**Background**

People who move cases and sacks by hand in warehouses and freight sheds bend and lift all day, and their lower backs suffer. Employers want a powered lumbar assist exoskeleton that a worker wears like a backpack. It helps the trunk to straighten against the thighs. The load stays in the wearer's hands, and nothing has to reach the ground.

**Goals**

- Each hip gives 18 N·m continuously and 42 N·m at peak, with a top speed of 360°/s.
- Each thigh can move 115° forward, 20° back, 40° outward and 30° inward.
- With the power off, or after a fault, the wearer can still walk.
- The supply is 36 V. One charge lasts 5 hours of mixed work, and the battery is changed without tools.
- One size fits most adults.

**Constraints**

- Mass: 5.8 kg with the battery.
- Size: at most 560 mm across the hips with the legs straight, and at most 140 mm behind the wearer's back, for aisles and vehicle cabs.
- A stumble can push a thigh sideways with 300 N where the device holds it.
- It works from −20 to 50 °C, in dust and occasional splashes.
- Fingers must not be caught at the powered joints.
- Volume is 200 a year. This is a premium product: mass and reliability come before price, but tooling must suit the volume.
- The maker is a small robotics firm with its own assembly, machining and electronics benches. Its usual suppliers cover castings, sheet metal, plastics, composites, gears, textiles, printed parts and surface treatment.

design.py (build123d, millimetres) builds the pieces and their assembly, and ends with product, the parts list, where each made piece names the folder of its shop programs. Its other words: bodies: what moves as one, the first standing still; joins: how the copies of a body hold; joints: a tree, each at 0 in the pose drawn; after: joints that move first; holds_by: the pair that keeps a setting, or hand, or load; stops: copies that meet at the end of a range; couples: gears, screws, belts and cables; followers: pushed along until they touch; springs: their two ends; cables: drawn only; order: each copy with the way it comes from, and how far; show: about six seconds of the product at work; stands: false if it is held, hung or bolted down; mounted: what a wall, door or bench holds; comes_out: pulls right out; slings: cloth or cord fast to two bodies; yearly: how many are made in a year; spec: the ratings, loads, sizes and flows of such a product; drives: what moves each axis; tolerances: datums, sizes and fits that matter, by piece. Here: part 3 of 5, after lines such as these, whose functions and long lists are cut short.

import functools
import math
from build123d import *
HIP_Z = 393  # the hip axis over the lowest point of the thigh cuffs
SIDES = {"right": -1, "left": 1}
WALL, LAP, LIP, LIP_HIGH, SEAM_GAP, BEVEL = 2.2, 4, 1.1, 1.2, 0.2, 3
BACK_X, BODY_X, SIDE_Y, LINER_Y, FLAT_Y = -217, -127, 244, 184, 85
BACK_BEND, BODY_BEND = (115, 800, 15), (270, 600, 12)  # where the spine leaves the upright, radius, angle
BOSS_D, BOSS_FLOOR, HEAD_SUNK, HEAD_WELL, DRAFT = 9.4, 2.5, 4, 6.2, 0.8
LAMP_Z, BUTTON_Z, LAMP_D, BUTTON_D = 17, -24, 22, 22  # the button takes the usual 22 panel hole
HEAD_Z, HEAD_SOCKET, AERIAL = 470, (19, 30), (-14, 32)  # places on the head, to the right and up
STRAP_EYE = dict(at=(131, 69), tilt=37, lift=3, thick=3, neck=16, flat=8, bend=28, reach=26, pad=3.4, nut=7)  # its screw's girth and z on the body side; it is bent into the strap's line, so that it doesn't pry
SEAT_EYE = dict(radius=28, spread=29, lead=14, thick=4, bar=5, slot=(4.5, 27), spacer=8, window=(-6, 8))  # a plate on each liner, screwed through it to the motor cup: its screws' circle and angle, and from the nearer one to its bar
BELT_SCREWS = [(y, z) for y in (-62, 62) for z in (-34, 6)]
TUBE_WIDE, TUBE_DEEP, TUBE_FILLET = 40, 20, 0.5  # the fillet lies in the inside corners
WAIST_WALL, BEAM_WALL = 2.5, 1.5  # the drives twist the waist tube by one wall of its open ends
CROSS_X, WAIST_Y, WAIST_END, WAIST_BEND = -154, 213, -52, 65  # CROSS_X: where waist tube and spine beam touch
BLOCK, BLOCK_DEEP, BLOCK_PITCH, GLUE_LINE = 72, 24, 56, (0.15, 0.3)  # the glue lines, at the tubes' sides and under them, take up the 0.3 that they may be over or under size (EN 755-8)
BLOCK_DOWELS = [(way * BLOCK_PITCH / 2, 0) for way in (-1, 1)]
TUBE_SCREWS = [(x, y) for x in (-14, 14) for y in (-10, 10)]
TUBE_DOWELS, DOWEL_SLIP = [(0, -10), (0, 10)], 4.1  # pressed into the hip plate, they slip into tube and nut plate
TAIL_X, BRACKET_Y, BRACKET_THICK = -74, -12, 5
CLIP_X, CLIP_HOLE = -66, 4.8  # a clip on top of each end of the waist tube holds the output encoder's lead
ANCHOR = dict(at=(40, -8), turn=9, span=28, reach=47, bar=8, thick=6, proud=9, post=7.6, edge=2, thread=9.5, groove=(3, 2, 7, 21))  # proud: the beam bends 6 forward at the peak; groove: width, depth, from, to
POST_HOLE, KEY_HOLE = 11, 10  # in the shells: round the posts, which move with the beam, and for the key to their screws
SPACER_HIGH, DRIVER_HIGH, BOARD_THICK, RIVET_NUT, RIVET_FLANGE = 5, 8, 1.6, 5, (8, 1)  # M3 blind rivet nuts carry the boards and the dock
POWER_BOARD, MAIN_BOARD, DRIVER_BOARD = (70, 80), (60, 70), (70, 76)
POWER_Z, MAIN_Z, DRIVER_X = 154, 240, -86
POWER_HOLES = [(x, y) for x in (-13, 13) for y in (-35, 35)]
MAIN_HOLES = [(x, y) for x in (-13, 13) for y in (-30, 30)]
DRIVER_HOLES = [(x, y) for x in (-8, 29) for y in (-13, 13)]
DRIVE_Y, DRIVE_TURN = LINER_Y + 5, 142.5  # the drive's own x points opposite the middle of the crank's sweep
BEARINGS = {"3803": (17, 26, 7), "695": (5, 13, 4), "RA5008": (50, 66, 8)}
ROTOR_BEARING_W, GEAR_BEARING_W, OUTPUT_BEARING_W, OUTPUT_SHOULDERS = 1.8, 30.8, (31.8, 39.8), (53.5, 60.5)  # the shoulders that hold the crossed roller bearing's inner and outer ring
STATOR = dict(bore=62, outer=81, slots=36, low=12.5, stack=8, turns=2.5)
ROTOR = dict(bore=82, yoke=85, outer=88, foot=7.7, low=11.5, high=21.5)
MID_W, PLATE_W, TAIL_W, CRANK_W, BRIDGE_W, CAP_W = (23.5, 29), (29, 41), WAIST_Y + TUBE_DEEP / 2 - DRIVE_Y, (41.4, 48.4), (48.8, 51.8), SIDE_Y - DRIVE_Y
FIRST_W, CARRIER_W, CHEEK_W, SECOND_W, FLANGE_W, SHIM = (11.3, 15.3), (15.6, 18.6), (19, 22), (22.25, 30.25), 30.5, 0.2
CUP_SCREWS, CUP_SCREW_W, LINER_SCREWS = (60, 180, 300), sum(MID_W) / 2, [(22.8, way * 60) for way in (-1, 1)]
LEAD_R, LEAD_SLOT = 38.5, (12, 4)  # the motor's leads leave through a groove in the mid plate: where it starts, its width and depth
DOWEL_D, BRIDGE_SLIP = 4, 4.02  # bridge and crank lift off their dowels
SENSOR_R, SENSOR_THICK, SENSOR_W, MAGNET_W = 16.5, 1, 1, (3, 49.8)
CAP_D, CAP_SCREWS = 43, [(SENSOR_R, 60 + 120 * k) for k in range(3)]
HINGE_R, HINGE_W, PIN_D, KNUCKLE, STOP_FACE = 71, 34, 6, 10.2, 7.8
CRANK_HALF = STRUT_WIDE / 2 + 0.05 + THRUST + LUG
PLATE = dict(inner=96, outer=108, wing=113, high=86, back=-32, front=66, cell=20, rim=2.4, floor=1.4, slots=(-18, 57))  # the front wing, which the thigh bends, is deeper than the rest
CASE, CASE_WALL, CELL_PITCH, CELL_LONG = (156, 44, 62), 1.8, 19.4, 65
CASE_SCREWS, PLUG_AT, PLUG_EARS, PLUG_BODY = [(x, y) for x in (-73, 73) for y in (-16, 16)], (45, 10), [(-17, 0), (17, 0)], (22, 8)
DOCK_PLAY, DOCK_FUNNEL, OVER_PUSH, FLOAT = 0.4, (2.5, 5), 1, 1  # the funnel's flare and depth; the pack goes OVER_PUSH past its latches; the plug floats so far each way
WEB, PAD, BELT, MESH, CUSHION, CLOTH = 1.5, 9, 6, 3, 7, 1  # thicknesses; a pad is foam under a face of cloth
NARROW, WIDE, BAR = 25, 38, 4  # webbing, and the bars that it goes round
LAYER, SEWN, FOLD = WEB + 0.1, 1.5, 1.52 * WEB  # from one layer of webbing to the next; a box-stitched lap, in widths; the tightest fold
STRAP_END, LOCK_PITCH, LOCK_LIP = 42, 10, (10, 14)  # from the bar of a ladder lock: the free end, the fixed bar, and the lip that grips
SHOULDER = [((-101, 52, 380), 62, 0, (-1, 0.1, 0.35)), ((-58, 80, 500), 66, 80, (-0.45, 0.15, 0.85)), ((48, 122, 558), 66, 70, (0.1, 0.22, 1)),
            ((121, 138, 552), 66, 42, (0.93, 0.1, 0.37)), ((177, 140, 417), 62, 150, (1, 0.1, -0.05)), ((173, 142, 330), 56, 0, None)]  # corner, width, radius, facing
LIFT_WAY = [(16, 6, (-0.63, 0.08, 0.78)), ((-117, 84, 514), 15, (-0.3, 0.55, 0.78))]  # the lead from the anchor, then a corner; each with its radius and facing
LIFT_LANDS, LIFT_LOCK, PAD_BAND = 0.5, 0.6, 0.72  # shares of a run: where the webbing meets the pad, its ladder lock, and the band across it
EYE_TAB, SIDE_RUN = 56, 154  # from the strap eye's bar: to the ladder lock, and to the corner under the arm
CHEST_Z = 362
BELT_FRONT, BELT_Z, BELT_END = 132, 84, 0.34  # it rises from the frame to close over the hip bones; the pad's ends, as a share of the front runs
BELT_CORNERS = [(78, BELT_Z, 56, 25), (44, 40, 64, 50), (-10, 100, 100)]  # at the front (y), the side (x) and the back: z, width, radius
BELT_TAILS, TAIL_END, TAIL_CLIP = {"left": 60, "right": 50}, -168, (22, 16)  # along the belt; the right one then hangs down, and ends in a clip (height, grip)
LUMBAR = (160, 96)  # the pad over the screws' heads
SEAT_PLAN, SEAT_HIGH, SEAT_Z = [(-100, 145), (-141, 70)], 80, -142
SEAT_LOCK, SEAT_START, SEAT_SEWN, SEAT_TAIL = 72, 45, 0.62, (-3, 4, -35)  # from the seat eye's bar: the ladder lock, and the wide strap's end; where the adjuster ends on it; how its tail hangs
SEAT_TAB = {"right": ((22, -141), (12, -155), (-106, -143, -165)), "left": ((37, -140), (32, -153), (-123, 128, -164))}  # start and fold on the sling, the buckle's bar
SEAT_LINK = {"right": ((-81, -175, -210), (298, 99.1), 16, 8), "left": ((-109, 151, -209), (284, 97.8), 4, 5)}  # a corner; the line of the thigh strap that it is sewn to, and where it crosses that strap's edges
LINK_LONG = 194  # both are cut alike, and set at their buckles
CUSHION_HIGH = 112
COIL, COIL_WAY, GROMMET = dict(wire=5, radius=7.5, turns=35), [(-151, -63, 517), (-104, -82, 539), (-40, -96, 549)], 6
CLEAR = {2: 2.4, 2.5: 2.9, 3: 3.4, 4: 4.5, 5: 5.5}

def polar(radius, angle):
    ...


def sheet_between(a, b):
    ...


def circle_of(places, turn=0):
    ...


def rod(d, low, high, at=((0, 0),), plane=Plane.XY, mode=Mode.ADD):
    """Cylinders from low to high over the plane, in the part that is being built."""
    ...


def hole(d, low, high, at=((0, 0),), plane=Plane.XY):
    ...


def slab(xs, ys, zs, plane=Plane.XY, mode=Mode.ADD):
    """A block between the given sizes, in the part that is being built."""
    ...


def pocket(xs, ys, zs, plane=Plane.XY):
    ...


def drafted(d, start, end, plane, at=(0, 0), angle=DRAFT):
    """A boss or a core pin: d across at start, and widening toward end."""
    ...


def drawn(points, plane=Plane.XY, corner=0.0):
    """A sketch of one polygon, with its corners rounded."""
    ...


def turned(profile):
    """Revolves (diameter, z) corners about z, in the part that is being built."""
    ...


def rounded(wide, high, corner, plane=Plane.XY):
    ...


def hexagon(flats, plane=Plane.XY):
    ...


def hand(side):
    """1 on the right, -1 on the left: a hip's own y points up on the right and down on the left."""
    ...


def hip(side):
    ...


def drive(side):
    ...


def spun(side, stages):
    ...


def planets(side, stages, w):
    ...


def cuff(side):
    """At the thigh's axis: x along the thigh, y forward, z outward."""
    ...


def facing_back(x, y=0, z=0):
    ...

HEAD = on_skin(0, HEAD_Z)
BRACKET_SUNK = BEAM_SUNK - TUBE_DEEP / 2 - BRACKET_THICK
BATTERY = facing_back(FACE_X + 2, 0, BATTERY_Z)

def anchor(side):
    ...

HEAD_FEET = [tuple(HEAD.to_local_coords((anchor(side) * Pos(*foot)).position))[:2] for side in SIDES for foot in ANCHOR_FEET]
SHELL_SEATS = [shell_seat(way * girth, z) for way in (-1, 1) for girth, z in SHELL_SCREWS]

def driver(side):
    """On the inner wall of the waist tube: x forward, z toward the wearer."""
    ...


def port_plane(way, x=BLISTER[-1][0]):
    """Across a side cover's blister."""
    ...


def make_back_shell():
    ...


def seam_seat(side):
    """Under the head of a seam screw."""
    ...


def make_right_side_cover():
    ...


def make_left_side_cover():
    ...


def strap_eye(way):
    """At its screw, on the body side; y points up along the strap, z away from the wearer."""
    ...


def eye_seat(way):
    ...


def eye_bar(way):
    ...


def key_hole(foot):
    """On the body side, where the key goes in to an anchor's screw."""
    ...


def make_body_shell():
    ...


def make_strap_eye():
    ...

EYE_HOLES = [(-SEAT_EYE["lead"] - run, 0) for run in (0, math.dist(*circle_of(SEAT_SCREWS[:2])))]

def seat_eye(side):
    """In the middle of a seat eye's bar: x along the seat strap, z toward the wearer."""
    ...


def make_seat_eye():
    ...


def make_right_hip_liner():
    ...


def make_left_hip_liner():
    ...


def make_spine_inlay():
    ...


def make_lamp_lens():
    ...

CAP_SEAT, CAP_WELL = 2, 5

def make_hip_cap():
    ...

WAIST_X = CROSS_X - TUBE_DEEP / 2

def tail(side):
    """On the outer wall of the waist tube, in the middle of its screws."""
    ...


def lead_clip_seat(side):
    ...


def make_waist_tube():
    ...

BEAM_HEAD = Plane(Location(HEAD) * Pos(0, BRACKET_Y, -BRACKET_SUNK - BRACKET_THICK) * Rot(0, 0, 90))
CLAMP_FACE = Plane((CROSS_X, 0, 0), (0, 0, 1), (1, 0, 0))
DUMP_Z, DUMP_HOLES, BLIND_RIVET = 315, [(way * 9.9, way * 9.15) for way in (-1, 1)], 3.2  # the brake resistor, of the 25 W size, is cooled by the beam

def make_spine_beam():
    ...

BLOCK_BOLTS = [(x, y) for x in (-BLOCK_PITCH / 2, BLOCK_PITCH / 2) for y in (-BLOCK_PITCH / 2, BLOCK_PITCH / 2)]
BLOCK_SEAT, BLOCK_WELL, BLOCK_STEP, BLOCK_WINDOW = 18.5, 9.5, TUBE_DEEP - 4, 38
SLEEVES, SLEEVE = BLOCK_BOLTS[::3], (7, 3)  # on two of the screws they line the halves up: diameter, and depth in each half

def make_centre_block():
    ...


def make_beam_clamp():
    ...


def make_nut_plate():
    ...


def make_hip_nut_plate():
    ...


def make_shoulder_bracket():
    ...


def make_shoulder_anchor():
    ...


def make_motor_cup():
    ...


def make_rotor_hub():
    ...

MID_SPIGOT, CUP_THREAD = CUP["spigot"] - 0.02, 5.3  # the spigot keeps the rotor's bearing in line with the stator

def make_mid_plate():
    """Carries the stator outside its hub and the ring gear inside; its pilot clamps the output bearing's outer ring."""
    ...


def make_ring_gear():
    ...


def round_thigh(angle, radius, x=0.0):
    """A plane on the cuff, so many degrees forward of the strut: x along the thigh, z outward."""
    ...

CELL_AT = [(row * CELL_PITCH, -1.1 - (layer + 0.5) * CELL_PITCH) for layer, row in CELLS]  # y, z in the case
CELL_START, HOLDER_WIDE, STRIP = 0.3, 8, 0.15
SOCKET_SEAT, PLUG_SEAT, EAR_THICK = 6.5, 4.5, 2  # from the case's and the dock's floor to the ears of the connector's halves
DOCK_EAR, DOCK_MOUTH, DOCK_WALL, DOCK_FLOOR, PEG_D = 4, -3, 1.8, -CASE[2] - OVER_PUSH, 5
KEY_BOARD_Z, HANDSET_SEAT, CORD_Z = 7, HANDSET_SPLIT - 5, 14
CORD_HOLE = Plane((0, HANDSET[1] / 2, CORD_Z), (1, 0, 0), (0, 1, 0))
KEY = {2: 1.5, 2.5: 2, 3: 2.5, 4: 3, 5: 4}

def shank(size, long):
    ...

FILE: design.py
def cap_screw(size, long):
    head = {2: 3.8, 2.5: 4.5, 3: 5.5, 4: 7, 5: 8.5}[size]
    with BuildPart() as screw:
        turned([(0, size), (head - size / 5, size), (head, 0.9 * size), (head, 0), (size, 0), *shank(size, long)])
        extrude(hexagon(KEY[size], Plane.XY.offset(size)), -0.55 * size, mode=Mode.SUBTRACT)
    return screw.part


def button_screw(size, long):
    head, high = 1.9 * size, 0.55 * size
    with BuildPart() as screw:
        turned([(0, high), (0.95 * size, high), (0.82 * head, 0.6 * high), (head, 0.15 * high), (head, 0), (size, 0), *shank(size, long)])
        extrude(hexagon(KEY[size] * 0.8, Plane.XY.offset(high)), -0.7 * high, mode=Mode.SUBTRACT)
    return screw.part


def sunk_screw(size, long):
    with BuildPart() as screw:
        turned([(0, 0), (2.24 * size, 0), (size, -0.62 * size), *shank(size, long)])
        extrude(hexagon(KEY[size] * 0.8), -0.44 * size, mode=Mode.SUBTRACT)
    return screw.part


def tapping_screw(long):
    with BuildPart() as screw:
        turned([(0, 1.8), (2.8, 1.8), (4.2, 0.9), (4.2, 0), (2.2, 0), (2.2, 1.8 - long), (0.4, -long), (0, -long)])
        pocket((-1.1, 1.1), (-0.25, 0.25), (1, 2))
        pocket((-0.25, 0.25), (-1.1, 1.1), (1, 2))
    return screw.part


def lathed(*profile):
    with BuildPart() as part:
        turned(profile)
    return part.part


def ring(bore, outer, low, high):
    return lathed((bore, low), (outer, low), (outer, high), (bore, high))


def dowel(d, long):
    return lathed((0, 0), (d - 0.6, 0), (d, 0.3), (d, long - 0.3), (d - 0.6, long), (0, long))


def bearing_rings(name):
    bore, outer, wide = BEARINGS[name]
    split = bore + 0.32 * (outer - bore)
    return ring(bore, split, 0, wide), lathed((split + 0.4, 0), (outer - 0.6, 0), (outer, 0.3), (outer, wide - 0.3), (outer - 0.6, wide), (split + 0.4, wide))


def stator():
    """Laminations and the winding's end turns; 36 slots."""
    bore, outer, slots, low, stack, turns = STATOR.values()
    with BuildPart() as part:
        turned([(bore, low), (bore + 4, low), (bore + 5, low - turns), (outer - 3, low - turns), (outer - 2, low), (outer, low),
                (outer, low + stack), (outer - 2, low + stack), (outer - 3, low + stack + turns), (bore + 5, low + stack + turns), (bore + 4, low + stack), (bore, low + stack)])
        with PolarLocations(outer / 2 - 3.5, slots):
            Box(8, 1.2, 60, mode=Mode.SUBTRACT)
    return part.part


def magnet_ring():
    bore, yoke, outer, foot, low, high = ROTOR.values()
    return lathed((yoke, foot), (outer, foot), (outer, high), (bore, high), (bore, low), (yoke, low))


def lead_grommet():
    (wide, deep), rim = LEAD_SLOT, MID_SPIGOT / 2
    with BuildPart() as grommet:
        slab((rim - 4, rim + 2), (-wide / 2 - 0.05, wide / 2 + 0.05), (MID_W[0], MID_W[0] + deep))
        pocket((rim - 5, rim + 3), (1.5 - wide / 2, wide / 2 - 1.5), (MID_W[0] + 0.9, MID_W[0] + deep - 0.9))
    return grommet.part


CLIP_EYE = (7, 1, 3.5)  # width, from and to


def lead_clip():
    """Two wings on its arrow-head stem spring out under the tube's wall."""
    (wide, low, high), barb, under = CLIP_EYE, CLIP_HOLE / 2 + 0.4, -WAIST_WALL - 0.05
    wing = [(0.7, -8), (barb, under - 0.6), (barb, under), (barb - 0.7, under), (0.5, -6.6), (0.5, -1)]
    with BuildPart() as clip:
        slab((-wide / 2 - 1.5, wide / 2 + 1.5), (-3, 3), (0, high + 1.2))
        pocket((-wide / 2, wide / 2), (-3, 3), (low, high))
        rod(CLIP_HOLE - 0.2, -1.2, 0)
        extrude(drawn([*wing, *[(-x, z) for x, z in wing[::-1]]], Plane.XZ), 1, both=True)
    return clip.part


def o_ring(bore, cord):
    with BuildPart() as part:
        Torus((bore + cord) / 2, cord / 2)
    return part.part


SHOULDER_LONG, BUSH_LONG, LUG_BUSH = 40, 3, 4


def shoulder_screw():
    """ISO 7379, 6 x 40 with an M5 end."""
    with BuildPart() as screw:
        turned([(0, 4.5), (9.2, 4.5), (10, 4.1), (10, 0), (PIN_D - 0.02, 0), (PIN_D - 0.02, -SHOULDER_LONG), (5, -SHOULDER_LONG), *shank(5, SHOULDER_LONG + 9.5)])
        extrude(hexagon(3, Plane.XY.offset(4.5)), -2.5, mode=Mode.SUBTRACT)
    return screw.part


def hex_nut(size, flats, high):
    with BuildPart() as nut:
        extrude(hexagon(flats), high)
        hole(size, 0, high)
    return nut.part


def insert(size, long):
    return ring(size, size + 1, -long, 0)


RIVET_BULGE, RIVET_THREAD = 1, 4  # lengths behind the wall


def rivet_thread(wall):
    return -wall - RIVET_BULGE, -wall - RIVET_BULGE - RIVET_THREAD

def rivet_nut(wall):
    """M3, as set in a tube's wall."""
    (flange, high), (start, end), bulge = RIVET_FLANGE, rivet_thread(wall), RIVET_NUT + 1.8
    return lathed((3.8, high), (flange, high), (flange, 0), (RIVET_NUT, 0), (RIVET_NUT, -wall), (bulge, -wall), (bulge, start), (RIVET_NUT, start), (RIVET_NUT, end), (3, end), (3, start), (3.8, start))


DUMP_BODY, DUMP_LUG, DUMP_TAG = (13.5, 27.3, 14), 2, 24.5


def brake_resistor():
    wide, long, high = DUMP_BODY
    with BuildPart() as resistor:
        extrude(rounded(wide, long, 0.5), high)
        chamfer(resistor.edges().filter_by(Axis.Y).group_by(Axis.Z)[-1], 0.4)
        for x, y in DUMP_HOLES:
            slab((0, math.copysign(13.7, x)), (y - 4.5, y + 4.5), (0, DUMP_LUG))
        hole(BLIND_RIVET, 0, DUMP_LUG, DUMP_HOLES)
        slab((-1, 1), (-DUMP_TAG, DUMP_TAG), (high / 2 - 0.5, high / 2 + 0.5))
    return resistor.part


def blind_rivet(grip):
    """As set through the resistor's lug and the beam's wall."""
    return lathed((1.8, grip + 0.9), (6, grip + 0.5), (6, grip), (BLIND_RIVET, grip), (BLIND_RIVET, -BEAM_WALL), (4.6, -BEAM_WALL), (4.6, -BEAM_WALL - 1.6), (1.8, -BEAM_WALL - 1.6))


CUT_OUT = dict(lug=0.8, d=5.6, start=5, end=19)


def thermal_cut_out():
    """Its ring lug is riveted on the resistor's own, and its barrel lies along the resistor's side."""
    lug, d, start, end = CUT_OUT.values()
    with BuildPart() as part:
        rod(6, 0, lug)
        slab((-2, 2), (-start - 1, 0), (0, lug))
        rod(d, start, end, [(0, d / 2 + 0.1)], Plane.XZ)
        hole(BLIND_RIVET, 0, lug)
    return part.part


def eye_nut():
    """Pressed into the body shell from inside, so that a strap eye comes off with its sewn tab."""
    pad, barrel = STRAP_EYE["pad"], STRAP_EYE["nut"] + 0.04
    return lathed((5, 0.4), (barrel, 0.4), (barrel, pad), (18, pad), (18, pad + 1.2), (8, pad + 1.2), (8, pad + 5), (5, pad + 5))


CELL_RIM = 63.8


def cell():
    return lathed((0, 0), (17.6, 0), (18.4, 0.5), (18.4, CELL_RIM - 0.5), (17.6, CELL_RIM), (6.6, CELL_RIM), (6.6, CELL_LONG), (0, CELL_LONG))


TAB_WIDE, TAB_FOLD = 8, 9.5


def cell_tab():
    """Welded to two cells while they lie side by side, and then folded at their rims so that they stand end to end."""
    with BuildPart() as tab:
        slab((-TAB_WIDE / 2, TAB_FOLD + STRIP), (-TAB_WIDE / 2, TAB_WIDE / 2), (-CELL_START, CELL_START))
        pocket((-TAB_WIDE, TAB_FOLD), (-TAB_WIDE, TAB_WIDE), (STRIP - CELL_START, CELL_START - STRIP))
    return tab.part


def led():
    with BuildPart() as lamp:
        turned([(0, 0), (5.8, 0), (5.8, 1), (5, 1), (5, 6.1), (0, 6.1)])
        with Locations((0, 0, 6.1)):
            Sphere(2.5)
        slab((-1.5, 1.5), (-0.25, 0.25), (-4, 0))
    return lamp.part


def lock_nut():
    with BuildPart() as nut:
        extrude(hexagon(8), 4.7)
        rod(7.5, 4.7, 6.2)
        hole(5, 0, 6.2)
    return nut.part


def panel_part(d, deep, flange, high, face=(), bore=0):
    """A button or socket for a round hole: its flange lies on z = 0. face: the corners of what stands on the flange."""
    face = face or [(0, high)]
    return lathed((bore, -deep), (d, -deep), (d, 0), (flange, 0), (flange, high - 0.4), (flange - 0.8, high), *face)


def gauge_bezel():
    with BuildPart() as bezel:
        extrude(rounded(22, 18, 4), 1.5)
        rod(12, -9, 0)
        hole(8, -4, 1.5)
        hole(9.4, -5, -3)
    return bezel.part


def stepped_block(*steps):
    """A small bought part, as blocks of (wide, long, corner, from, to)."""
    with BuildPart() as part:
        for wide, long, corner, low, high in steps:
            extrude(rounded(wide, long, corner, Plane.XY.offset(low)), high - low)
    return part.part


def blade_connector(blades):
    """A half of the battery's connector, with its face at z = 0. The tapered guide posts go in before the two blades, and draw the floating half into line."""
    way, seat = (-1, PLUG_SEAT) if blades else (1, SOCKET_SEAT)
    posts, mode = [(-8, 0), (8, 0)], Mode.ADD if blades else Mode.SUBTRACT
    with BuildPart() as half:
        add(stepped_block((*PLUG_BODY, 1, *sorted((0, way * 13))), (2 * PLUG_EARS[1][0] + 11, 11, 5, *sorted((way * seat, way * (seat + EAR_THICK))))))
        hole(PEG_D + 2 * FLOAT if blades else 2.4, -13, 13, PLUG_EARS)
        for x in (-2.5, 2.5):
            slab((x - 0.4, x + 0.4), (-2.5, 2.5), (0, 8 if blades else 9), mode=mode)
        if blades:
            rod(3.8, 0, 8.5, posts)
            add([drafted(1, 11, 8.5, Plane.XY, at, 29) for at in posts])
        else:
            hole(4, 0, 12, posts)
    return half.part


PLUG_HIGH, PLUG_REACH = 12, 15


def angle_plug():
    with BuildPart() as plug:
        turned([(0, 2), (11, 2), (12, 2.5), (12, PLUG_HIGH + 4), (10, PLUG_HIGH + 5), (0, PLUG_HIGH + 5)])
        rod(6, -4, 2)
        rod(9, 0, PLUG_REACH, plane=Plane((0, 0, PLUG_HIGH), (0, 1, 0), (1, 0, 0)))
    return plug.part


def lock_lip(webbing, bar):
    """The part of a ladder lock that the strap's pull presses its tail against, in the part that is being built."""
    for y in (-1, 1):
        slab((0, LOCK_LIP[1]), (y * (webbing / 2 + 1), y * (webbing / 2 + 4)), (-BAR / 2, BAR / 2), bar)
    slab(LOCK_LIP, (-webbing / 2 - 1, webbing / 2 + 1), (-BAR / 2, BAR / 2 - WEB), bar)


def buckle(webbing, long, locks=(), thick=9):
    """A side release buckle, closed; a strap goes round the bar at each end, on the side of -z. locks: the ends that have a ladder lock."""
    wide = webbing + 8
    with BuildPart() as part:
        extrude(rounded(long + BAR, wide, 3), BAR / 2, both=True)
        extrude(rounded(long - 15, wide, 3), thick / 2, both=True)
        chamfer(part.edges().group_by(Axis.Z)[-1] + part.edges().group_by(Axis.Z)[0], thick / 6)
        for way in (-1, 1):
            pocket((way * (long / 2 - BAR / 2), way * (long / 2 - BAR / 2 - 4)), (-webbing / 2 - 1, webbing / 2 + 1), (-5, 5))
            hole(18, 2, 5, [(-3, way * (wide / 2 + 3))])
            hole(18, -5, -2, [(-3, way * (wide / 2 + 3))])
        pocket((-long / 2 + 12, -long / 2 + 12.8), (-wide, wide), (thick / 2 - 1.5, 5))
        pocket((-long / 2 + 12, long / 2 - 11), (-wide / 2 + 4, wide / 2 - 4), (1.5 - thick / 2, thick / 2 - 1.3))
        for way in locks:
            lock_lip(webbing, Plane((way * long / 2, 0, 0), (way, 0, 0), (0, 0, -1)))
    return part.part


def ladder_lock():
    with BuildPart() as part:
        extrude(rounded(LOCK_PITCH + BAR, NARROW + 8, 1.5, Plane((-LOCK_PITCH / 2, 0, 0))), BAR / 2, both=True)
        pocket((BAR / 2 - LOCK_PITCH, -BAR / 2), (-NARROW / 2 - 1, NARROW / 2 + 1), (-BAR, BAR))
        lock_lip(NARROW, Plane.XY)
    return part.part


def tail_clip():
    high, grip = TAIL_CLIP
    with BuildPart() as part:
        extrude(rounded(high, WIDE + 4, 4, Plane((high / 2 - grip, 0, 0))), WEB / 2 + 2, both=True)
        chamfer(part.edges().group_by(Axis.Z)[-1] + part.edges().group_by(Axis.Z)[0], 1)
        pocket((-high, 0), (-WIDE / 2, WIDE / 2), (-WEB / 2, WEB / 2))
    return part.part


# ================================================================ harness
def band(rows):
    """A strap's way through corners (point, width, radius, facing). Facing None lets the strap run on straight. Gives the runs' normals and a fold for each corner."""
    points = [Vector(r[0]) for r in rows]
    ways = [(b - a).normalized() for a, b in zip(points, points[1:])]
    normals = []
    for k, way in enumerate(ways):
        if rows[k][3] is None:
            axis = normals[-1].cross(way - ways[k - 1]).normalized()
            normals.append(axis.cross(way).normalized() * math.copysign(1, axis.cross(ways[k - 1]).dot(normals[-1])))
        else:
            normals.append((Vector(rows[k][3]) - way * way.dot(Vector(rows[k][3]))).normalized())
    folds = []
    for k, (at, row) in enumerate(zip(points, rows)):
        before, after = max(k - 1, 0), min(k, len(ways) - 1)
        left = normals[before].cross(ways[before])
        axis = left if before == after else normals[before].cross(normals[after]).normalized()
        axis *= math.copysign(1, axis.dot(left))
        come, go = axis.cross(normals[before]), axis.cross(normals[after])
        angle = math.atan2(go.dot(normals[before]), go.dot(come))
        half = row[1] / (come.dot(ways[before]) + go.dot(ways[after]))
        folds.append(dict(at=at, axis=axis, come=come, go=go, angle=angle, radius=row[2], normal=normals[before], edges=(at + axis * half, at - axis * half)))
    return normals, folds


def fold_edges(folds, k, parts=6):
    """Through fold k: the share of the way, and where the two edges lie along the fold's axis."""
    fold, along = folds[k], []
    reach = fold["radius"] * math.tan(abs(fold["angle"]) / 2)
    for before, corner, after in zip(*(f["edges"] for f in folds[k - 1:k + 2])):
        start, end = corner + (before - corner) * (reach / (corner - before).dot(fold["come"])), corner + (after - corner) * (reach / (after - corner).dot(fold["go"]))
        along.append([(p - fold["at"]).dot(fold["axis"]) for p in (start, corner, end)])
    return reach, [(f := i / parts, [(1 - f) ** 2 * a + 2 * f * (1 - f) * b + f * f * c for a, b, c in along]) for i in range(parts + 1)]


def ribbon(rows, thick, corner=0.0, holes=()):
    """Webbing, cloth or foam that follows a band: flat runs and round folds. holes: (point, diameter) on flat runs."""
    normals, folds = band(rows)
    rib = lambda left, right, normal: [left + normal * thick / 2, right + normal * thick / 2, right - normal * thick / 2, left - normal * thick / 2]
    first = last = rib(*folds[0]["edges"], normals[0])
    flat = lambda a, b: [Face(Wire.make_polygon([a[i - 1], a[i], b[i], b[i - 1]])) for i in range(4)]
    faces = [Face(Wire.make_polygon(first))]
    for k, fold in enumerate(folds[1:-1], 1):
        reach, stations = fold_edges(folds, k, 6 + 2 * int(abs(fold["angle"]) * fold["radius"] / 40))
        ribs, sign = [], math.copysign(1, fold["angle"])
        for share, along in stations:
            turn = share * abs(fold["angle"])
            middle = fold["at"] + fold["come"] * (fold["radius"] * math.sin(turn) - reach) + fold["normal"] * (sign * fold["radius"] * (1 - math.cos(turn)))
            ribs.append(rib(*(middle + fold["axis"] * a for a in along), fold["normal"] * math.cos(turn) - fold["come"] * (sign * math.sin(turn))))
        faces += flat(last, ribs[0]) + [sheet_between([r[i - 1] for r in ribs], [r[i] for r in ribs]) for i in range(4)]
        last = ribs[-1]
    end = rib(*folds[-1]["edges"], normals[-1])
    with BuildPart() as strap:
        add(Solid(Shell(faces + flat(last, end) + [Face(Wire.make_polygon(end))])).fix())
        if corner:
            tips = [p for fold in (folds[0], folds[-1]) for p in fold["edges"]]
            fillet([e for e in strap.edges() if any((e.center() - p).length < 0.01 for p in tips)], corner)
        if holes:
            add([Solid.make_cylinder(d / 2, 2 * PAD, Plane(Vector(at) - (n := normals[run_of(folds, at)]) * PAD, z_dir=n)) for at, d in holes], mode=Mode.SUBTRACT)
    return strap.part


def run_of(folds, at):
    return min(range(len(folds) - 1), key=lambda k: (Vector(at) - folds[k]["at"]).length + (Vector(at) - folds[k + 1]["at"]).length - (folds[k + 1]["at"] - folds[k]["at"]).length)


def lifted(rows, lift, width=None):
    """The band of a layer that lies on another."""
    normals, folds = band(rows)
    out = []
    for k, fold in enumerate(folds):
        a, b = fold["normal"], normals[min(k, len(normals) - 1)]
        out.append((fold["at"] + (a + b) * (lift / (1 + a.dot(b))), width or rows[k][1], fold["radius"] - lift * math.copysign(1, fold["angle"]), b))
    return out


def on_run(rows, k, share):
    """A plane on a band's run: x along it, z its normal."""
    a, b = Vector(rows[k][0]), Vector(rows[k + 1][0])
    return Plane(a + (b - a) * share, b - a, band(rows)[0][k])


def run_lengths(rows):
    return [(Vector(b[0]) - Vector(a[0])).length for a, b in zip(rows, rows[1:])]


def wrap(bar, width, tail=STRAP_END, wide=BAR, thick=BAR):
    """A strap's end, from its tail round a bar. The bar's x points along the strap, its z to the strap's side; the tail lies against the strap."""
    up, back = (thick + WEB) / 2, -(wide + WEB) / 2 - 0.4
    spots = [(tail, 0, up - LAYER), (BAR - back, 0, up - LAYER), (0.6 - back, 0, -up), (back, 0, -up), (back, 0, up), (1, 0, up)]
    points = [bar.from_local_coords(p) for p in spots]
    return [(a, width, FOLD, (b - a).cross(bar.y_dir)) for a, b in zip(points, points[1:])]


def ending(loop):
    """A wrap, for the far end of a band."""
    return [faced(row, None) for row in loop[::-1]]


def stitched(rows, lap=None):
    """A band that starts with a wrap, with its tail laid back along it and box-stitched."""
    standing, lift = rows[4:], on_run(rows, 4, 0).to_local_coords(rows[1][0])
    runs, reach, k = run_lengths(standing), lift.X + (lap or SEWN * rows[0][1]), 0
    while reach > runs[k]:
        reach, k = reach - runs[k], k + 1
    laid = lifted([*standing[:k + 1], (on_run(standing, k, reach / runs[k]).origin, rows[0][1], 0, None)], lift.Z)
    return [*(faced(row, -row[3]) for row in backward(laid)[:-1]), *rows[1:]]


def backward(rows):
    normals = band(rows)[0]
    return [(*row[:3], normal) for row, normal in zip(rows[::-1], [*normals[::-1], None])]


def faced(row, facing, radius=None):
    return (*row[:2], radius or row[2], facing)


def mirrored(rows):
    flip = lambda v: None if v is None else Vector(Vector(v).X, -Vector(v).Y, Vector(v).Z)
    return [(flip(at), width, radius, flip(facing)) for at, width, radius, facing in rows]


def both_sides(rows):
    """A band that crosses the middle, from its left half."""
    normals = band(rows + mirrored(rows[-1:]))[0]
    left = [faced(row, normal) for row, normal in zip(rows, normals)]
    return left + mirrored([faced(row, normal) for row, normal in zip(rows[::-1], [*normals[-2::-1], None])])


def bars(frame, long, sides=(-1, -1)):
    """The two bars of a buckle."""
    return [Plane(frame.from_local_coords((way * long / 2, 0, 0)), frame.x_dir * way, frame.z_dir * side) for way, side in zip((-1, 1), sides)]


BUCKLE_LONG = {"seat": 48, "chest": 56, "thigh": 48, "belt": 64}
ON_PAD = lifted(SHOULDER, (PAD + WEB) / 2, NARROW)


def handed(rows, side):
    return rows if side == "left" else mirrored(rows)


def lift_way():
    """From the left anchor over the shoulder and down the pad."""
    leg = Plane(anchor("left") * Pos(ANCHOR["reach"] * 0.52, -ANCHOR["span"] * 0.48, ANCHOR["proud"] + ANCHOR["thick"] / 2) * Rot(0, 0, math.degrees(math.atan2(ANCHOR["span"], ANCHOR["reach"])) - 90))
    (lead, *first), (corner, *second) = LIFT_WAY
    return [*wrap(leg, NARROW, wide=ANCHOR["bar"], thick=ANCHOR["thick"]), (leg.from_local_coords((lead, 0, (ANCHOR["thick"] + WEB) / 2)), NARROW, *first), (corner, NARROW, *second),
            (on_run(ON_PAD, 1, LIFT_LANDS).origin, NARROW, 20, ON_PAD[1][3]), *ON_PAD[2:5], (on_run(ON_PAD, 4, 0.5).origin, NARROW, 0, None)]


def lift_lock(side):
    """At a ladder lock's middle bar: x along the strap that it sets, z toward the wearer."""
    run = on_run(handed(lift_way(), side), 6, LIFT_LOCK)
    return Plane(run.origin + run.z_dir * (BAR + WEB) / 2, -run.x_dir, -run.z_dir)


def fixed_bar(lock, side=1):
    return bars(lock, 2 * LOCK_PITCH, (side, side))[0]


def lift_strap():
    return stitched([*lift_way()[:7], *ending(wrap(lift_lock("left"), NARROW))])


def pad_strap():
    """From the lift strap's ladder lock down the pad; its stitched end lies under the band."""
    return stitched([*wrap(fixed_bar(lift_lock("left")), NARROW), *(faced(row, row[3] and -Vector(row[3])) for row in lift_way()[7:])], 56)


def arch(high, foot, crown, radius, top=Plane.XY):
    """A band across a shoulder pad."""
    low = (PAD + WEB) / 2
    return [(top.from_local_coords((0, y, z)), 20, radius if z == high else 3, top.z_dir if y == -31 else None) for y, z in ((-31, low), (-foot, low), (-crown, high), (crown, high), (foot, low), (31, low))]


def pad_band(side):
    return on_run(handed(SHOULDER, side), 1, PAD_BAND)


def eye_line(side):
    """At a strap eye's bar: x along the strap, z away from the wearer."""
    bar = eye_bar(SIDES[side]).offset((STRAP_EYE["thick"] - BAR) / 2)
    return Plane(bar.origin, bar.y_dir, bar.z_dir)


EYE_LOCK = Plane((EYE_TAB + LOCK_PITCH, 0, BAR + WEB), (1, 0, 0), (0, 0, -1))


def eye_tab():
    """Folded to three layers, which are stitched through."""
    lap = EYE_TAB - 9
    return [*wrap(Plane.XY, NARROW, lap), *ending(wrap(fixed_bar(EYE_LOCK), NARROW, lap))]


def side_lock(side):
    return Plane(Location(eye_line(side)) * Location(EYE_LOCK))


def side_strap():
    """From its ladder lock, under the arm, to the left pad's end."""
    pad, corner = on_run(ON_PAD, 4, 0.75), eye_line("left").from_local_coords((SIDE_RUN, 0, (BAR + WEB) / 2))
    edge = pad.from_local_coords((26, 42, 0))
    return [*wrap(side_lock("left"), NARROW), (corner, NARROW, 100, (0.31, -0.88, -0.35)), (edge, NARROW, 10, -pad.z_dir), (pad.from_local_coords((12, -8, 0)), NARROW, 0, None)]


CHEST_BUCKLE = Plane((197, 0, CHEST_Z), (0, 1, 0), (1, 0, 0))


def chest_strap():
    pad = on_run(ON_PAD, 4, (SHOULDER[4][0][2] - CHEST_Z) / (SHOULDER[4][0][2] - SHOULDER[5][0][2]))
    bar = bars(CHEST_BUCKLE, BUCKLE_LONG["chest"])[1]
    return [*wrap(bar, NARROW), (bar.from_local_coords((STRAP_END + 8, 0, (BAR + WEB) / 2)), NARROW, 30, (-1, 0, 0)), (pad.origin - pad.y_dir * 14, NARROW, 0, None)]


def keeper():
    """The loop that holds the coiled cable on the right shoulder."""
    return arch(PAD / 2 + WEB + 2 * COIL["radius"] + COIL["wire"] + 3, 18, 11, 6, on_run(mirrored(SHOULDER), 2, 0.45))


BELT_X, BELT_Y = BODY_X + BELT / 2, LINER_Y - BELT / 2
BELT_WAY = [((BELT_FRONT, 0, BELT_Z), WIDE, 0, (1, 0, 0)),
            *(((*place, z), wide, radius, facing) for place, (*_, z, wide, radius), facing in zip(
                ((BELT_FRONT, BELT_CORNERS[0][0]), (BELT_CORNERS[1][0], BELT_Y), (BELT_X, BELT_Y)), BELT_CORNERS, ((1, 1, 0), (0, 1, 0), (-1, 0, 0))))]
BELT_BAND = both_sides([(on_run(BELT_WAY, 1, BELT_END).origin, *BELT_WAY[1][1:]), *BELT_WAY[2:]])
BELT_HOLES = [((BELT_X, y, z), 5) for y, z in BELT_SCREWS] + [((BELT_X, y, z), 12) for y, z in BLOCK_BOLTS]
FOAM_HOLES = [(at, 13) for at, _ in BELT_HOLES]  # the washers bear on the cloth, with the heads sunk in the foam
BELT_BUCKLE = Plane((BELT_FRONT + BELT / 2 + BAR / 2 + WEB, 0, BELT_Z), (0, 1, 0), (1, 0, 0))
LUMBAR_PAD = [((BODY_X + BELT + PAD / 2, way * LUMBAR[0] / 2, BELT_CORNERS[2][0]), LUMBAR[1], 0, (1, 0, 0)) for way in (-1, 1)]


def belt_tab(side):
    """From its tail, through the buckle's lock, onto the belt's padded end. The girth can be set from 800 to 1100; the frame takes hips to about 365 across, and has no width setting."""
    on_belt = lifted(BELT_WAY[:3], (BELT + WEB) / 2, WIDE)
    loop = wrap(bars(BELT_BUCKLE, BUCKLE_LONG["belt"])[1], WIDE, BELT_TAILS[side])
    rows = [*loop, faced(on_belt[1], -on_belt[1][3]), (on_run(on_belt, 1, 0.79).origin, WIDE, 0, None)]
    if side == "left":
        return rows
    turned_down = loop[0][0] + Vector(1, math.sqrt(0.5), -math.sqrt(0.5)) * (BAR + WEB)
    hanging = [((turned_down.X, turned_down.Y, TAIL_END), WIDE, 0, -loop[0][3]), (turned_down, WIDE, FOLD, None), faced(loop[0], None)]
    return mirrored([*hanging, *rows[1:]])


SEAT_BAR = Plane((SEAT_LOCK, 0, BAR + WEB))


def seat_tab():
    """Round the seat eye's bar, and round the ladder lock's."""
    lap = SEAT_LOCK - LOCK_PITCH - 9
    return [*wrap(Plane.XY, NARROW, lap, wide=SEAT_EYE["bar"]), *ending(wrap(fixed_bar(SEAT_BAR, -1), NARROW, lap))]


def seat_lock(side):
    return Plane(Location(seat_eye(side)) * Location(SEAT_BAR))


def seat_way():
    """The left half of the seat strap; its end lies between the ladder lock and the wearer."""
    start, along, (front, back) = seat_lock("left").from_local_coords((SEAT_START - SEAT_LOCK, 0, BAR / 2 + 1.5 * WEB)), seat_lock("left").x_dir, (Vector(*p) for p in SEAT_PLAN)
    facing = (front - back).cross(Vector(0, 0, -1))
    return [(start, WIDE, 0, (0, 1, 0)), (start + along * ((front - start).dot(facing) / along.dot(facing)), WIDE, 14, facing), ((*SEAT_PLAN[1], -122), WIDE, 70, (-1, 0, 0))]


def seat_adjuster():
    """From its hanging tail, through the ladder lock, onto the seat strap. Pulled tight, it holds the drives down on the hips."""
    on_strap, loop = lifted(seat_way(), WEB, NARROW), wrap(seat_lock("left"), NARROW, LOCK_LIP[1] + 8)
    return [(loop[0][0] + Vector(SEAT_TAIL), 16, 0, (0.1, 1, 0.25)), *loop, faced(on_strap[1], -on_strap[1][3]), (on_run(on_strap, 1, SEAT_SEWN).origin, NARROW, 0, None)]


SEAT_BAND = lifted(both_sides([((*SEAT_PLAN[0], SEAT_Z + 6), SEAT_HIGH, 0, (-75, 41, 0)), ((*SEAT_PLAN[1], SEAT_Z), SEAT_HIGH, 70, (-1, 0, 0))]), -(WEB + MESH) / 2, SEAT_HIGH)
MESH_HOLES = [(on_run(SEAT_BAND, run, 0.5).from_local_coords((9 * (k + row % 2 / 2) + shift, 0, 0)) - Vector(0, 0, 6 + 8 * row), 5)
              for run, half, shift in ((0, 1, 10), (1, 5, 0), (2, 1, -10)) for row in range(4) for k in range(-half, half + 1 - row % 2)]


def tab_runs(side):
    start, fold, bar = SEAT_TAB[side]
    front, back = (Vector(x, SIDES[side] * y) for x, y in SEAT_PLAN)
    along = (back - front).normalized()
    on_sling = lambda run, z: front + along * run + Vector(0, 0, z)
    return [(on_sling(*start), NARROW, 0, Vector(-abs(along.Y), -along.X * SIDES[side])), (on_sling(*fold), NARROW, 5, None), (bar, NARROW, 0, None)]


def seat_buckle(side):
    end = on_run(tab_runs(side), 1, 1)
    return Plane(end.from_local_coords((BUCKLE_LONG["seat"] / 2, 0, (BAR + WEB) / 2)), end.x_dir, end.z_dir)


def buckle_tab(side):
    """From the seat sling to the top of its buckle."""
    start, fold, _ = tab_runs(side)
    return stitched([*wrap(bars(seat_buckle(side), BUCKLE_LONG["seat"])[0], NARROW), faced(fold, None), start], sum(run_lengths(tab_runs(side))) - 9)


def tangents(lines, radii, width):
    """A band round the thigh along lines (angle, distance from the axis), as corners."""
    out = []
    for (a, p), (b, q), radius in zip(lines, lines[1:], radii):
        run = (q - p * math.cos(math.radians(b - a))) / math.sin(math.radians(b - a))
        out.append((along_line(a, p, run), width, radius, round_thigh(b, 1).z_dir))
    return out


def along_line(angle, distance, run):
    return round_thigh(angle, distance).from_local_coords((0, run, 0))


THIGH = PLATE["inner"] - CUSHION / 2
CUSHION_LINES = [(-46, THIGH), (67, THIGH), (125, THIGH - 3), (180, THIGH - 7)]  # it is flattest between the legs
CUSHION_BAND = [(along_line(*CUSHION_LINES[0], -20), CUSHION_HIGH, 0, round_thigh(*CUSHION_LINES[0]).z_dir), *tangents(CUSHION_LINES, (THIGH, 66, 40), CUSHION_HIGH), (along_line(*CUSHION_LINES[-1], 24), CUSHION_HIGH, 0, None)]
ON_CUSHION = (CUSHION + WEB) / 2
THIGH_BUCKLE = Plane(along_line(180, CUSHION_LINES[-1][1] + ON_CUSHION + (BAR + WEB) / 2, 0), round_thigh(180, 1).y_dir, round_thigh(180, 1).z_dir)


def through_slot(angle, outer, flap, radii, end):
    """Under an end bar of the thigh plate, out through its slot, and back over the bar along the flap's lines."""
    bar = [(round_thigh(angle, radius + 1.6).origin, WIDE, 2.5, None) for radius in (PLATE["inner"], outer)]
    return [*bar, *(faced(corner, None) for corner in tangents(flap, radii, WIDE)), (along_line(*flap[-1], end), WIDE, 0, None)]


def thigh_strap(end, lines, radii, *flap):
    loop = wrap(bars(THIGH_BUCKLE, BUCKLE_LONG["thigh"])[end], WIDE)
    return stitched([*loop, *(faced(corner, None) for corner in tangents(lines, radii, WIDE)), *through_slot(*flap)])


FRONT_LINES = [*((angle, distance + ON_CUSHION) for angle, distance in CUSHION_LINES[:1:-1]), (63, PLATE["inner"] + 1)]
REAR_LINES = [FRONT_LINES[0], (243, 90), (298, 100.6), (335, PLATE["inner"] + 1)]


def front_thigh_strap():
    """Both of its ends are stitched back on it."""
    flap = [(62, PLATE["wing"] + 1.2), (95, 102.2), (125, FRONT_LINES[1][1] + LAYER)]
    return thigh_strap(0, FRONT_LINES, (28, 64), PLATE["slots"][1], PLATE["wing"], flap, (6, 64), 2)


def rear_thigh_strap():
    return thigh_strap(1, REAR_LINES, (28, 70, 25), PLATE["slots"][0], PLATE["outer"], [(335, PLATE["outer"] + 1.2), (298, 103), (243, 92.4)], (22, 72), 4)


def seat_link(side):
    """From a seat buckle's lock down to the inside of the thigh strap."""
    corner, line, top, bottom = SEAT_LINK[side]
    on_strap = Plane(cuff(side) * Location(round_thigh(*line)))
    spot = lambda up, ahead: on_strap.from_local_coords((-hand(side) * up, ahead, 0))
    bar = bars(seat_buckle(side), BUCKLE_LONG["seat"])[1]
    rows = [(bar.from_local_coords((LOCK_LIP[1] + 8, 0, (BAR + WEB) / 2)), NARROW, 3, None), (corner, NARROW, 4, None), (spot(WIDE / 2 + 7, top), NARROW, 4, -on_strap.z_dir), (spot(-WIDE / 2, bottom), NARROW, 0, None)]
    return [*wrap(bar, NARROW, LINK_LONG - LOCK_LIP[1] - 8 - sum(run_lengths(rows))), *rows]


def handset():
    """On the right pad strap: y up along it, z away from the chest."""
    strap = on_run(mirrored(ON_PAD), 3, 0.52)
    return Plane(strap.origin + strap.z_dir * WEB / 2, strap.y_dir, strap.z_dir)


BACK_PAD = [((BODY_X + CUSHION / 2, 0, z), wide, 0, (1, 0, 0)) for z, wide in ((44, 120), (BODY_BEND[0], 76))]


def face_of(rows, thick, *more):
    return lifted(rows, (thick - CLOTH) / 2), CLOTH, *more


def foam_of(rows, thick, *more):
    return lifted(rows, -CLOTH / 2), thick - CLOTH, *more


STRAPS = {  # the band, thickness, corner radius and holes of each soft piece
    "left_shoulder_pad": lambda: face_of(SHOULDER, PAD, 22), "right_shoulder_pad": lambda: face_of(mirrored(SHOULDER), PAD, 22),
    "left_shoulder_foam": lambda: foam_of(SHOULDER, PAD, 22), "right_shoulder_foam": lambda: foam_of(mirrored(SHOULDER), PAD, 22),
    "left_lift_strap": lambda: (lift_strap(), WEB), "right_lift_strap": lambda: (mirrored(lift_strap()), WEB),
    "left_pad_strap": lambda: (pad_strap(), WEB), "right_pad_strap": lambda: (mirrored(pad_strap()), WEB),
    "left_side_strap": lambda: (side_strap(), WEB), "right_side_strap": lambda: (mirrored(side_strap()), WEB),
    "left_chest_strap": lambda: (chest_strap(), WEB), "right_chest_strap": lambda: (mirrored(chest_strap()), WEB),
    "eye_tab": lambda: (eye_tab(), WEB), "pad_band": lambda: (arch((PAD + WEB) / 2 + 2 * LAYER, 20, 14, 3), WEB), "cable_keeper": lambda: (keeper(), WEB),
    "waist_belt": lambda: face_of(BELT_BAND, BELT, 20, BELT_HOLES), "belt_foam": lambda: foam_of(BELT_BAND, BELT, 20, FOAM_HOLES),
    "left_belt_tab": lambda: (belt_tab("left"), WEB), "right_belt_tab": lambda: (belt_tab("right"), WEB),
    "lumbar_cushion": lambda: face_of(LUMBAR_PAD, PAD, 20), "lumbar_foam": lambda: foam_of(LUMBAR_PAD, PAD, 20),
    "back_cushion": lambda: face_of(BACK_PAD, CUSHION, 20), "back_foam": lambda: foam_of(BACK_PAD, CUSHION, 20),
    "seat_strap": lambda: (both_sides(seat_way()), WEB, 8), "seat_sling": lambda: (SEAT_BAND, MESH, 20, MESH_HOLES), "seat_tab": lambda: (seat_tab(), WEB),
    "left_seat_adjuster": lambda: (seat_adjuster(), WEB), "right_seat_adjuster": lambda: (mirrored(seat_adjuster()), WEB),
    "left_buckle_tab": lambda: (buckle_tab("left"), WEB), "right_buckle_tab": lambda: (buckle_tab("right"), WEB),
    "left_seat_link": lambda: (seat_link("left"), WEB), "right_seat_link": lambda: (seat_link("right"), WEB),
    "thigh_cushion": lambda: face_of(CUSHION_BAND, CUSHION, 24), "thigh_foam": lambda: foam_of(CUSHION_BAND, CUSHION, 24),
    "front_thigh_strap": lambda: (front_thigh_strap(), WEB), "rear_thigh_strap": lambda: (rear_thigh_strap(), WEB),
}


def shield_sheet():
    """Lies on the waist tube and follows its bend. It keeps a driver board from the tube, and from what splashes in at the crank's slot"""
    thick, radius, angle = 0.5, WAIST_BEND - TUBE_DEEP / 2 - 0.25, 28
    reach = radius * math.tan(math.radians(angle / 2))
    corner, (run, rise) = Vector(WAIST_X + WAIST_BEND - DRIVER_X - reach, 0, thick / 2), polar(reach + 2, angle)
    points = [(DRIVER_BOARD[0] / 2, 0, thick / 2), corner, corner + Vector(-run, 0, rise)]
    return [(p, DRIVER_BOARD[1] + 2, radius, facing) for p, facing in zip(points, ((0, 0, 1), None, None))], thick, 0, [((x, y, thick / 2), RIVET_FLANGE[0] + 0.6) for x, y in DRIVER_HOLES]


def make_driver_shield():
    return ribbon(*shield_sheet())


def coil_line():
    """The middle of the coiled cable, from the plug over the right shoulder to the controller."""
    plug = Plane(HEAD.from_local_coords((HEAD_SOCKET[0] + PLUG_REACH, HEAD_SOCKET[1], PLUG_HIGH)), z_dir=HEAD.x_dir)
    inlet = Plane(Location(handset()) * Location(CORD_HOLE.offset(GROMMET)))
    above = lifted(mirrored(ON_PAD), COIL["radius"] + COIL["wire"] / 2 + 1.8)
    crest = lambda f: f["at"] + (f["go"] - f["come"]).normalized() * f["radius"] * (1 / math.cos(f["angle"] / 2) - 1)
    folds = band(above)[1]
    ends = [plane.origin + plane.z_dir * run for plane, run in ((plug, 2), (plug, 8), (inlet, 6), (inlet, 2))]
    return plug, Edge.make_spline([*ends[:2], *map(Vector, COIL_WAY), crest(folds[2]), on_run(above, 2, 0.5).origin, crest(folds[3]), *ends[2:]]), inlet


def coiled_cable():
    plug, middle, inlet = coil_line()
    spots, up, count = [(plug.origin, plug.z_dir)], HEAD.z_dir, 2 * COIL["turns"]
    for k in range(3, count - 2):  # a point and a heading at each half turn
        way = middle % (k / count)
        up = (up - way * up.dot(way)).normalized()
        out = up * (COIL["radius"] * min(k / 4, (count - k) / 4, 1) * (-1) ** k)
        spots.append((middle @ (k / count) + out, (way.cross(out) * math.pi + way * (middle.length / count)).normalized()))
    spots.append((inlet.origin, -inlet.z_dir))
    arcs = []
    for (a, s), (b, t) in zip(spots, spots[1:]):  # two arcs from each to the next
        chord, both = b - a, s + t
        reach = chord.dot(chord) / (chord.dot(both) + math.sqrt(chord.dot(both) ** 2 + 2 * (1 - s.dot(t)) * chord.dot(chord)))
        joint = (a + b + (s - t) * reach) / 2
        arcs += [Edge.make_tangent_arc(a, s, joint), Edge.make_tangent_arc(b, -t, joint)]
    with BuildPart() as cable:
        sweep(Face(Wire.make_circle(COIL["wire"] / 2, plug)), Wire(arcs))
    return cable.part


def make_left_shoulder_pad():
    return ribbon(*STRAPS["left_shoulder_pad"]())


def make_right_shoulder_pad():
    return ribbon(*STRAPS["right_shoulder_pad"]())


def make_left_shoulder_foam():
    return ribbon(*STRAPS["left_shoulder_foam"]())


def make_right_shoulder_foam():
    return ribbon(*STRAPS["right_shoulder_foam"]())


def make_left_lift_strap():
    return ribbon(*STRAPS["left_lift_strap"]())


def make_right_lift_strap():
    return ribbon(*STRAPS["right_lift_strap"]())


def make_left_side_strap():
    return ribbon(*STRAPS["left_side_strap"]())


def make_right_side_strap():
    return ribbon(*STRAPS["right_side_strap"]())


def make_left_pad_strap():
    return ribbon(*STRAPS["left_pad_strap"]())


def make_right_pad_strap():
    return ribbon(*STRAPS["right_pad_strap"]())


def make_pad_band():
    return ribbon(*STRAPS["pad_band"]())


def make_eye_tab():
    return ribbon(*STRAPS["eye_tab"]())


def make_left_chest_strap():
    return ribbon(*STRAPS["left_chest_strap"]())


def make_right_chest_strap():
    return ribbon(*STRAPS["right_chest_strap"]())


def make_cable_keeper():
    return ribbon(*STRAPS["cable_keeper"]())


def make_waist_belt():
    return ribbon(*STRAPS["waist_belt"]())


def make_belt_foam():
    return ribbon(*STRAPS["belt_foam"]())


def make_left_belt_tab():
    return ribbon(*STRAPS["left_belt_tab"]())


def make_right_belt_tab():
    return ribbon(*STRAPS["right_belt_tab"]())


def make_lumbar_cushion():
    return ribbon(*STRAPS["lumbar_cushion"]())


def make_lumbar_foam():
    return ribbon(*STRAPS["lumbar_foam"]())


def make_back_cushion():
    return ribbon(*STRAPS["back_cushion"]())


def make_back_foam():
    return ribbon(*STRAPS["back_foam"]())


def make_seat_strap():
    return ribbon(*STRAPS["seat_strap"]())


def make_seat_sling():
    return ribbon(*STRAPS["seat_sling"]())


def make_seat_tab():
    return ribbon(*STRAPS["seat_tab"]())


def make_left_seat_adjuster():
    return ribbon(*STRAPS["left_seat_adjuster"]())


def make_right_seat_adjuster():
    return ribbon(*STRAPS["right_seat_adjuster"]())


def make_left_buckle_tab():
    return ribbon(*STRAPS["left_buckle_tab"]())


def make_right_buckle_tab():
    return ribbon(*STRAPS["right_buckle_tab"]())


def make_left_seat_link():
    return ribbon(*STRAPS["left_seat_link"]())


def make_right_seat_link():
    return ribbon(*STRAPS["right_seat_link"]())


def make_thigh_cushion():
    return ribbon(*STRAPS["thigh_cushion"]())


def make_thigh_foam():
    return ribbon(*STRAPS["thigh_foam"]())


def make_front_thigh_strap():
    return ribbon(*STRAPS["front_thigh_strap"]())


def make_rear_thigh_strap():
    return ribbon(*STRAPS["rear_thigh_strap"]())


# ================================================================ assembly
BACK_PANEL, BODY_PANEL, WAIST_FACE = facing_back(BACK_X), facing_back(BODY_X), facing_back(CROSS_X)
BOARDS = {"power": facing_back(CROSS_X - SPACER_HIGH, 0, POWER_Z), "main": facing_back(CROSS_X - SPACER_HIGH, 0, MAIN_Z)}
DUMP, FLIP = facing_back(CROSS_X, 0, DUMP_Z), Rot(180, 0, 0)
CELL_LINES = [(y, z, (-1) ** k) for k, (y, z) in enumerate(CELL_AT)]  # with the way that their plus poles point
PACK_END = CELL_START + CELL_LONG
HOLDER_X, PROTECTOR = (-56, -10, 10, 56), dict(size=(56, 15, 4), at=(0, 10))
SOCKET_DEEP, BUTTON_DEEP = 10, 24
KEY_FRAME = Location(handset()) * Pos(0, 0, KEY_BOARD_Z)


def at(frame, places, z=0.0):
    return [Location(frame) * Pos(x, y, z) for x, y in places]


def round_drives(frame, places, w, turn=Location()):
    """Places on a bolt circle, on both sides."""
    return [spot * turn for side in SIDES for spot in at(frame(side), circle_of(places), w)]


def output(side):
    return spun(side, 0)


def driver_board(side):
    return driver(side) * Pos(0, 0, DRIVER_HIGH)


def port(side):
    return Location(port_plane(SIDES[side]))


def cut_out_seat():
    return Location(DUMP) * Pos(*DUMP_HOLES[1], DUMP_LUG)


def hinge_pin(side, y):
    """On the hinge's axis, y ahead of its middle; z points forward along it."""
    return output(side) * Pos(HINGE_R, hand(side) * y, HINGE_W) * Rot(-90 * hand(side), 0, 0)


def rotor_sensor(side):
    return drive(side) * Rot(0, 0, -120 * hand(side)) * Pos(0, 0, SENSOR_W - SENSOR_THICK)

def output_sensor(side):
    return hip(side) * Pos(0, 0, BRIDGE_W[1] + SENSOR_THICK) * FLIP


def tab_frame(k):
    """Between the two cells of a row; x points to the tab's fold, which is turned the other way on the third row."""
    (y, z, _), way = CELL_LINES[k], -1 if k == 2 else 1
    return Location(BATTERY) * Location(Plane((0, y, z), (0, way, -way), (1, 0, 0)))


def strip_between(one, other):
    """A nickel strip across the ends of two rows of cells."""
    (y0, z0, way), (y1, z1, _) = one, other
    return Location(Plane((way * PACK_END, (y0 + y1) / 2, (z0 + z1) / 2), (0, y1 - y0, z1 - z0), (way, 0, 0)))


if __name__ == "__main__":
    UP = Pos(0, 0, HIP_Z)
    worn = lambda places, piece: [UP * Location(place) * piece for place in places]
    pair = lambda frame, move=Location(): [Location(frame(side)) * move for side in SIDES]
    up = lambda z: Pos(0, 0, z)
    pack, head, controller = Location(BATTERY), Location(HEAD), Location(handset())
    rotor, first = (lambda side: spun(side, 2)), (lambda side: spun(side, 1))
    first_planets = [place for side in SIDES for place in planets(side, 1, FIRST_W[0])]
    second_planets = [place for side in SIDES for place in planets(side, 0, SECOND_W[0])]
    sensors = [frame(side) for side in SIDES for frame in (rotor_sensor, output_sensor)]
    driver_holes = [place for side in SIDES for place in at(driver_board(side), DRIVER_HOLES)]
    board_holes = [*at(BOARDS["power"], POWER_HOLES), *at(BOARDS["main"], MAIN_HOLES)]
    belt_holes = [place * FLIP for place in at(BODY_PANEL, BELT_SCREWS)]
    eyes = [strap_eye(way) for way in SIDES.values()]
    rings = {name: bearing_rings(name) for name in BEARINGS}
    bearings = {"3803": pair(drive, up(ROTOR_BEARING_W)), "RA5008": pair(drive, up(OUTPUT_BEARING_W[0])),
                "695": [place for side in SIDES for place in (*planets(side, 1, FIRST_W[0]), drive(side) * up(GEAR_BEARING_W))]}
    pin_head, pin_end = CRANK_HALF + 0.05, CRANK_HALF + 0.05 - SHOULDER_LONG
    eye_holes = [place for side in SIDES for place in at(seat_eye(side), EYE_HOLES, SEAT_EYE["thick"] / 2)]
    cells = [pack * Pos(way * x, y, z) * Rot(0, 90 * way, 0) for y, z, way in CELL_LINES for x in (-PACK_END, CELL_START)]
    assembly = Compound(children=[
        UP * make_back_shell(),  # Back shell-1
        UP * make_body_shell(),  # Body shell-1
        UP * make_right_side_cover(),  # Right side cover-1
        UP * make_left_side_cover(),  # Left side cover-1
        UP * make_right_hip_liner(),  # Right hip liner-1
        UP * make_left_hip_liner(),  # Left hip liner-1
        UP * make_spine_inlay(),  # Spine inlay-1
        UP * Location(BACK_PANEL) * Pos(0, LAMP_Z) * make_lamp_lens(),  # Lamp lens-1
        *worn(pair(hip, up(CAP_W)), make_hip_cap()),  # Hip cap
        *worn(SHELL_SEATS, cap_screw(3, 8)),  # Shell screw
        *worn([seat.offset(-BOSS_FLOOR) for seat in SHELL_SEATS], insert(3, 4)),  # Shell insert
        *worn(round_drives(hip, CAP_SCREWS, CAP_W + CAP_SEAT), cap_screw(2.5, 8)),  # Cap screw
        *worn(round_drives(drive, LINER_SCREWS, LINER_Y - DRIVE_Y, FLIP), sunk_screw(3, 10)),  # Liner screw
        *worn(pair(seam_seat), tapping_screw(9.5)),  # Seam screw
        *worn(map(eye_seat, SIDES.values()), make_strap_eye()),  # Strap eye
        *worn(eyes, lathed((5.3, 0), (6, -0.05), (18, -0.6), (18, -STRAP_EYE["lift"]), (5.3, -STRAP_EYE["lift"]))),  # Eye spacer
        *worn([eye_seat(way) * FLIP for way in SIDES.values()], button_screw(5, 16)),  # Eye screw
        *worn(eyes, eye_nut()),  # Eye nut
        *worn(pair(seat_eye), make_seat_eye()),  # Seat eye
        *worn([place * up(-SEAT_EYE["thick"]) for place in eye_holes], ring(4.3, SEAT_EYE["spacer"], LINER_Y - DRIVE_Y, 0)),  # Seat eye spacer
        *worn(eye_holes, sunk_screw(4, 16)),  # Seat eye screw, nylon patch
        UP * make_waist_tube(),  # Waist tube-1
        UP * make_spine_beam(),  # Spine beam-1
        UP * Location(WAIST_FACE) * make_centre_block(),  # Centre block-1
        UP * Location(CLAMP_FACE) * make_beam_clamp(),  # Beam clamp-1
        *worn(pair(tail, up(-WAIST_WALL)), make_hip_nut_plate()),  # Hip nut plate
        UP * Location(BEAM_HEAD) * up(-BEAM_WALL) * make_nut_plate(),  # Nut plate-1
        UP * head * up(-BRACKET_SUNK - BRACKET_THICK) * make_shoulder_bracket(),  # Shoulder bracket-1
        *worn(pair(anchor), make_shoulder_anchor()),  # Shoulder anchor
        *worn(at(HEAD, HEAD_FEET), lathed((ANCHOR["post"] - 0.2, 0.8), (POST_HOLE + 2, 0.8), (POST_HOLE + 2, 0), (POST_HOLE + 0.1, 0), (POST_HOLE + 0.1, -WALL), (POST_HOLE - 1, -WALL), (POST_HOLE - 1, 0.2), (ANCHOR["post"] - 0.2, 0.2))),  # Post grommet
        *worn(map(key_hole, HEAD_FEET), lathed((0, -0.5), (KEY_HOLE + 0.1, -0.5), (KEY_HOLE + 0.1, 4), (KEY_HOLE - 2, 4), (KEY_HOLE - 2, 1), (0, 1))),  # Blanking plug
        *worn(at(WAIST_FACE, BLOCK_BOLTS, BLOCK_SEAT), cap_screw(5, 30)),  # Block screw, thread lock
        *worn([place for face in (WAIST_FACE, CLAMP_FACE) for place in at(face, BLOCK_DOWELS, BLOCK_DEEP - 8)], dowel(4, 8)),  # Block dowel
        *worn(at(WAIST_FACE, SLEEVES), ring(CLEAR[5], SLEEVE[0], -SLEEVE[1], SLEEVE[1])),  # Dowel sleeve
        *worn(at(BEAM_HEAD, TUBE_SCREWS, BRACKET_THICK), cap_screw(5, 12)),  # Bracket screw, thread lock
        *worn([place * FLIP for place in at(HEAD, HEAD_FEET, -BRACKET_SUNK - BRACKET_THICK)], cap_screw(4, 12)),  # Anchor screw, thread lock
        *worn([place * FLIP for place in at(BODY_PANEL, BLOCK_BOLTS)], button_screw(5, 12)),  # Body screw
        *worn([place for side in SIDES for place in at(tail(side), TUBE_SCREWS, PLATE_W[1] - TAIL_W)], button_screw(5, 16)),  # Hip screw, thread lock
        *worn([place for side in SIDES for place in at(tail(side), TUBE_DOWELS, -7)], dowel(DOWEL_D, 14)),  # Hip dowel
        *worn(pair(lead_clip_seat), lead_clip()),  # Lead clip
        *worn(pair(drive), make_motor_cup()),  # Motor cup
        *worn(pair(drive), lead_grommet()),  # Lead grommet
        *worn(pair(drive), stator()),  # Stator
        *worn(pair(rotor), magnet_ring()),  # Rotor magnet ring
        *worn(pair(rotor), make_rotor_hub()),  # Rotor hub
        *worn(pair(drive), make_mid_plate()),  # Mid plate
        *worn(pair(drive), make_ring_gear()),  # Ring gear
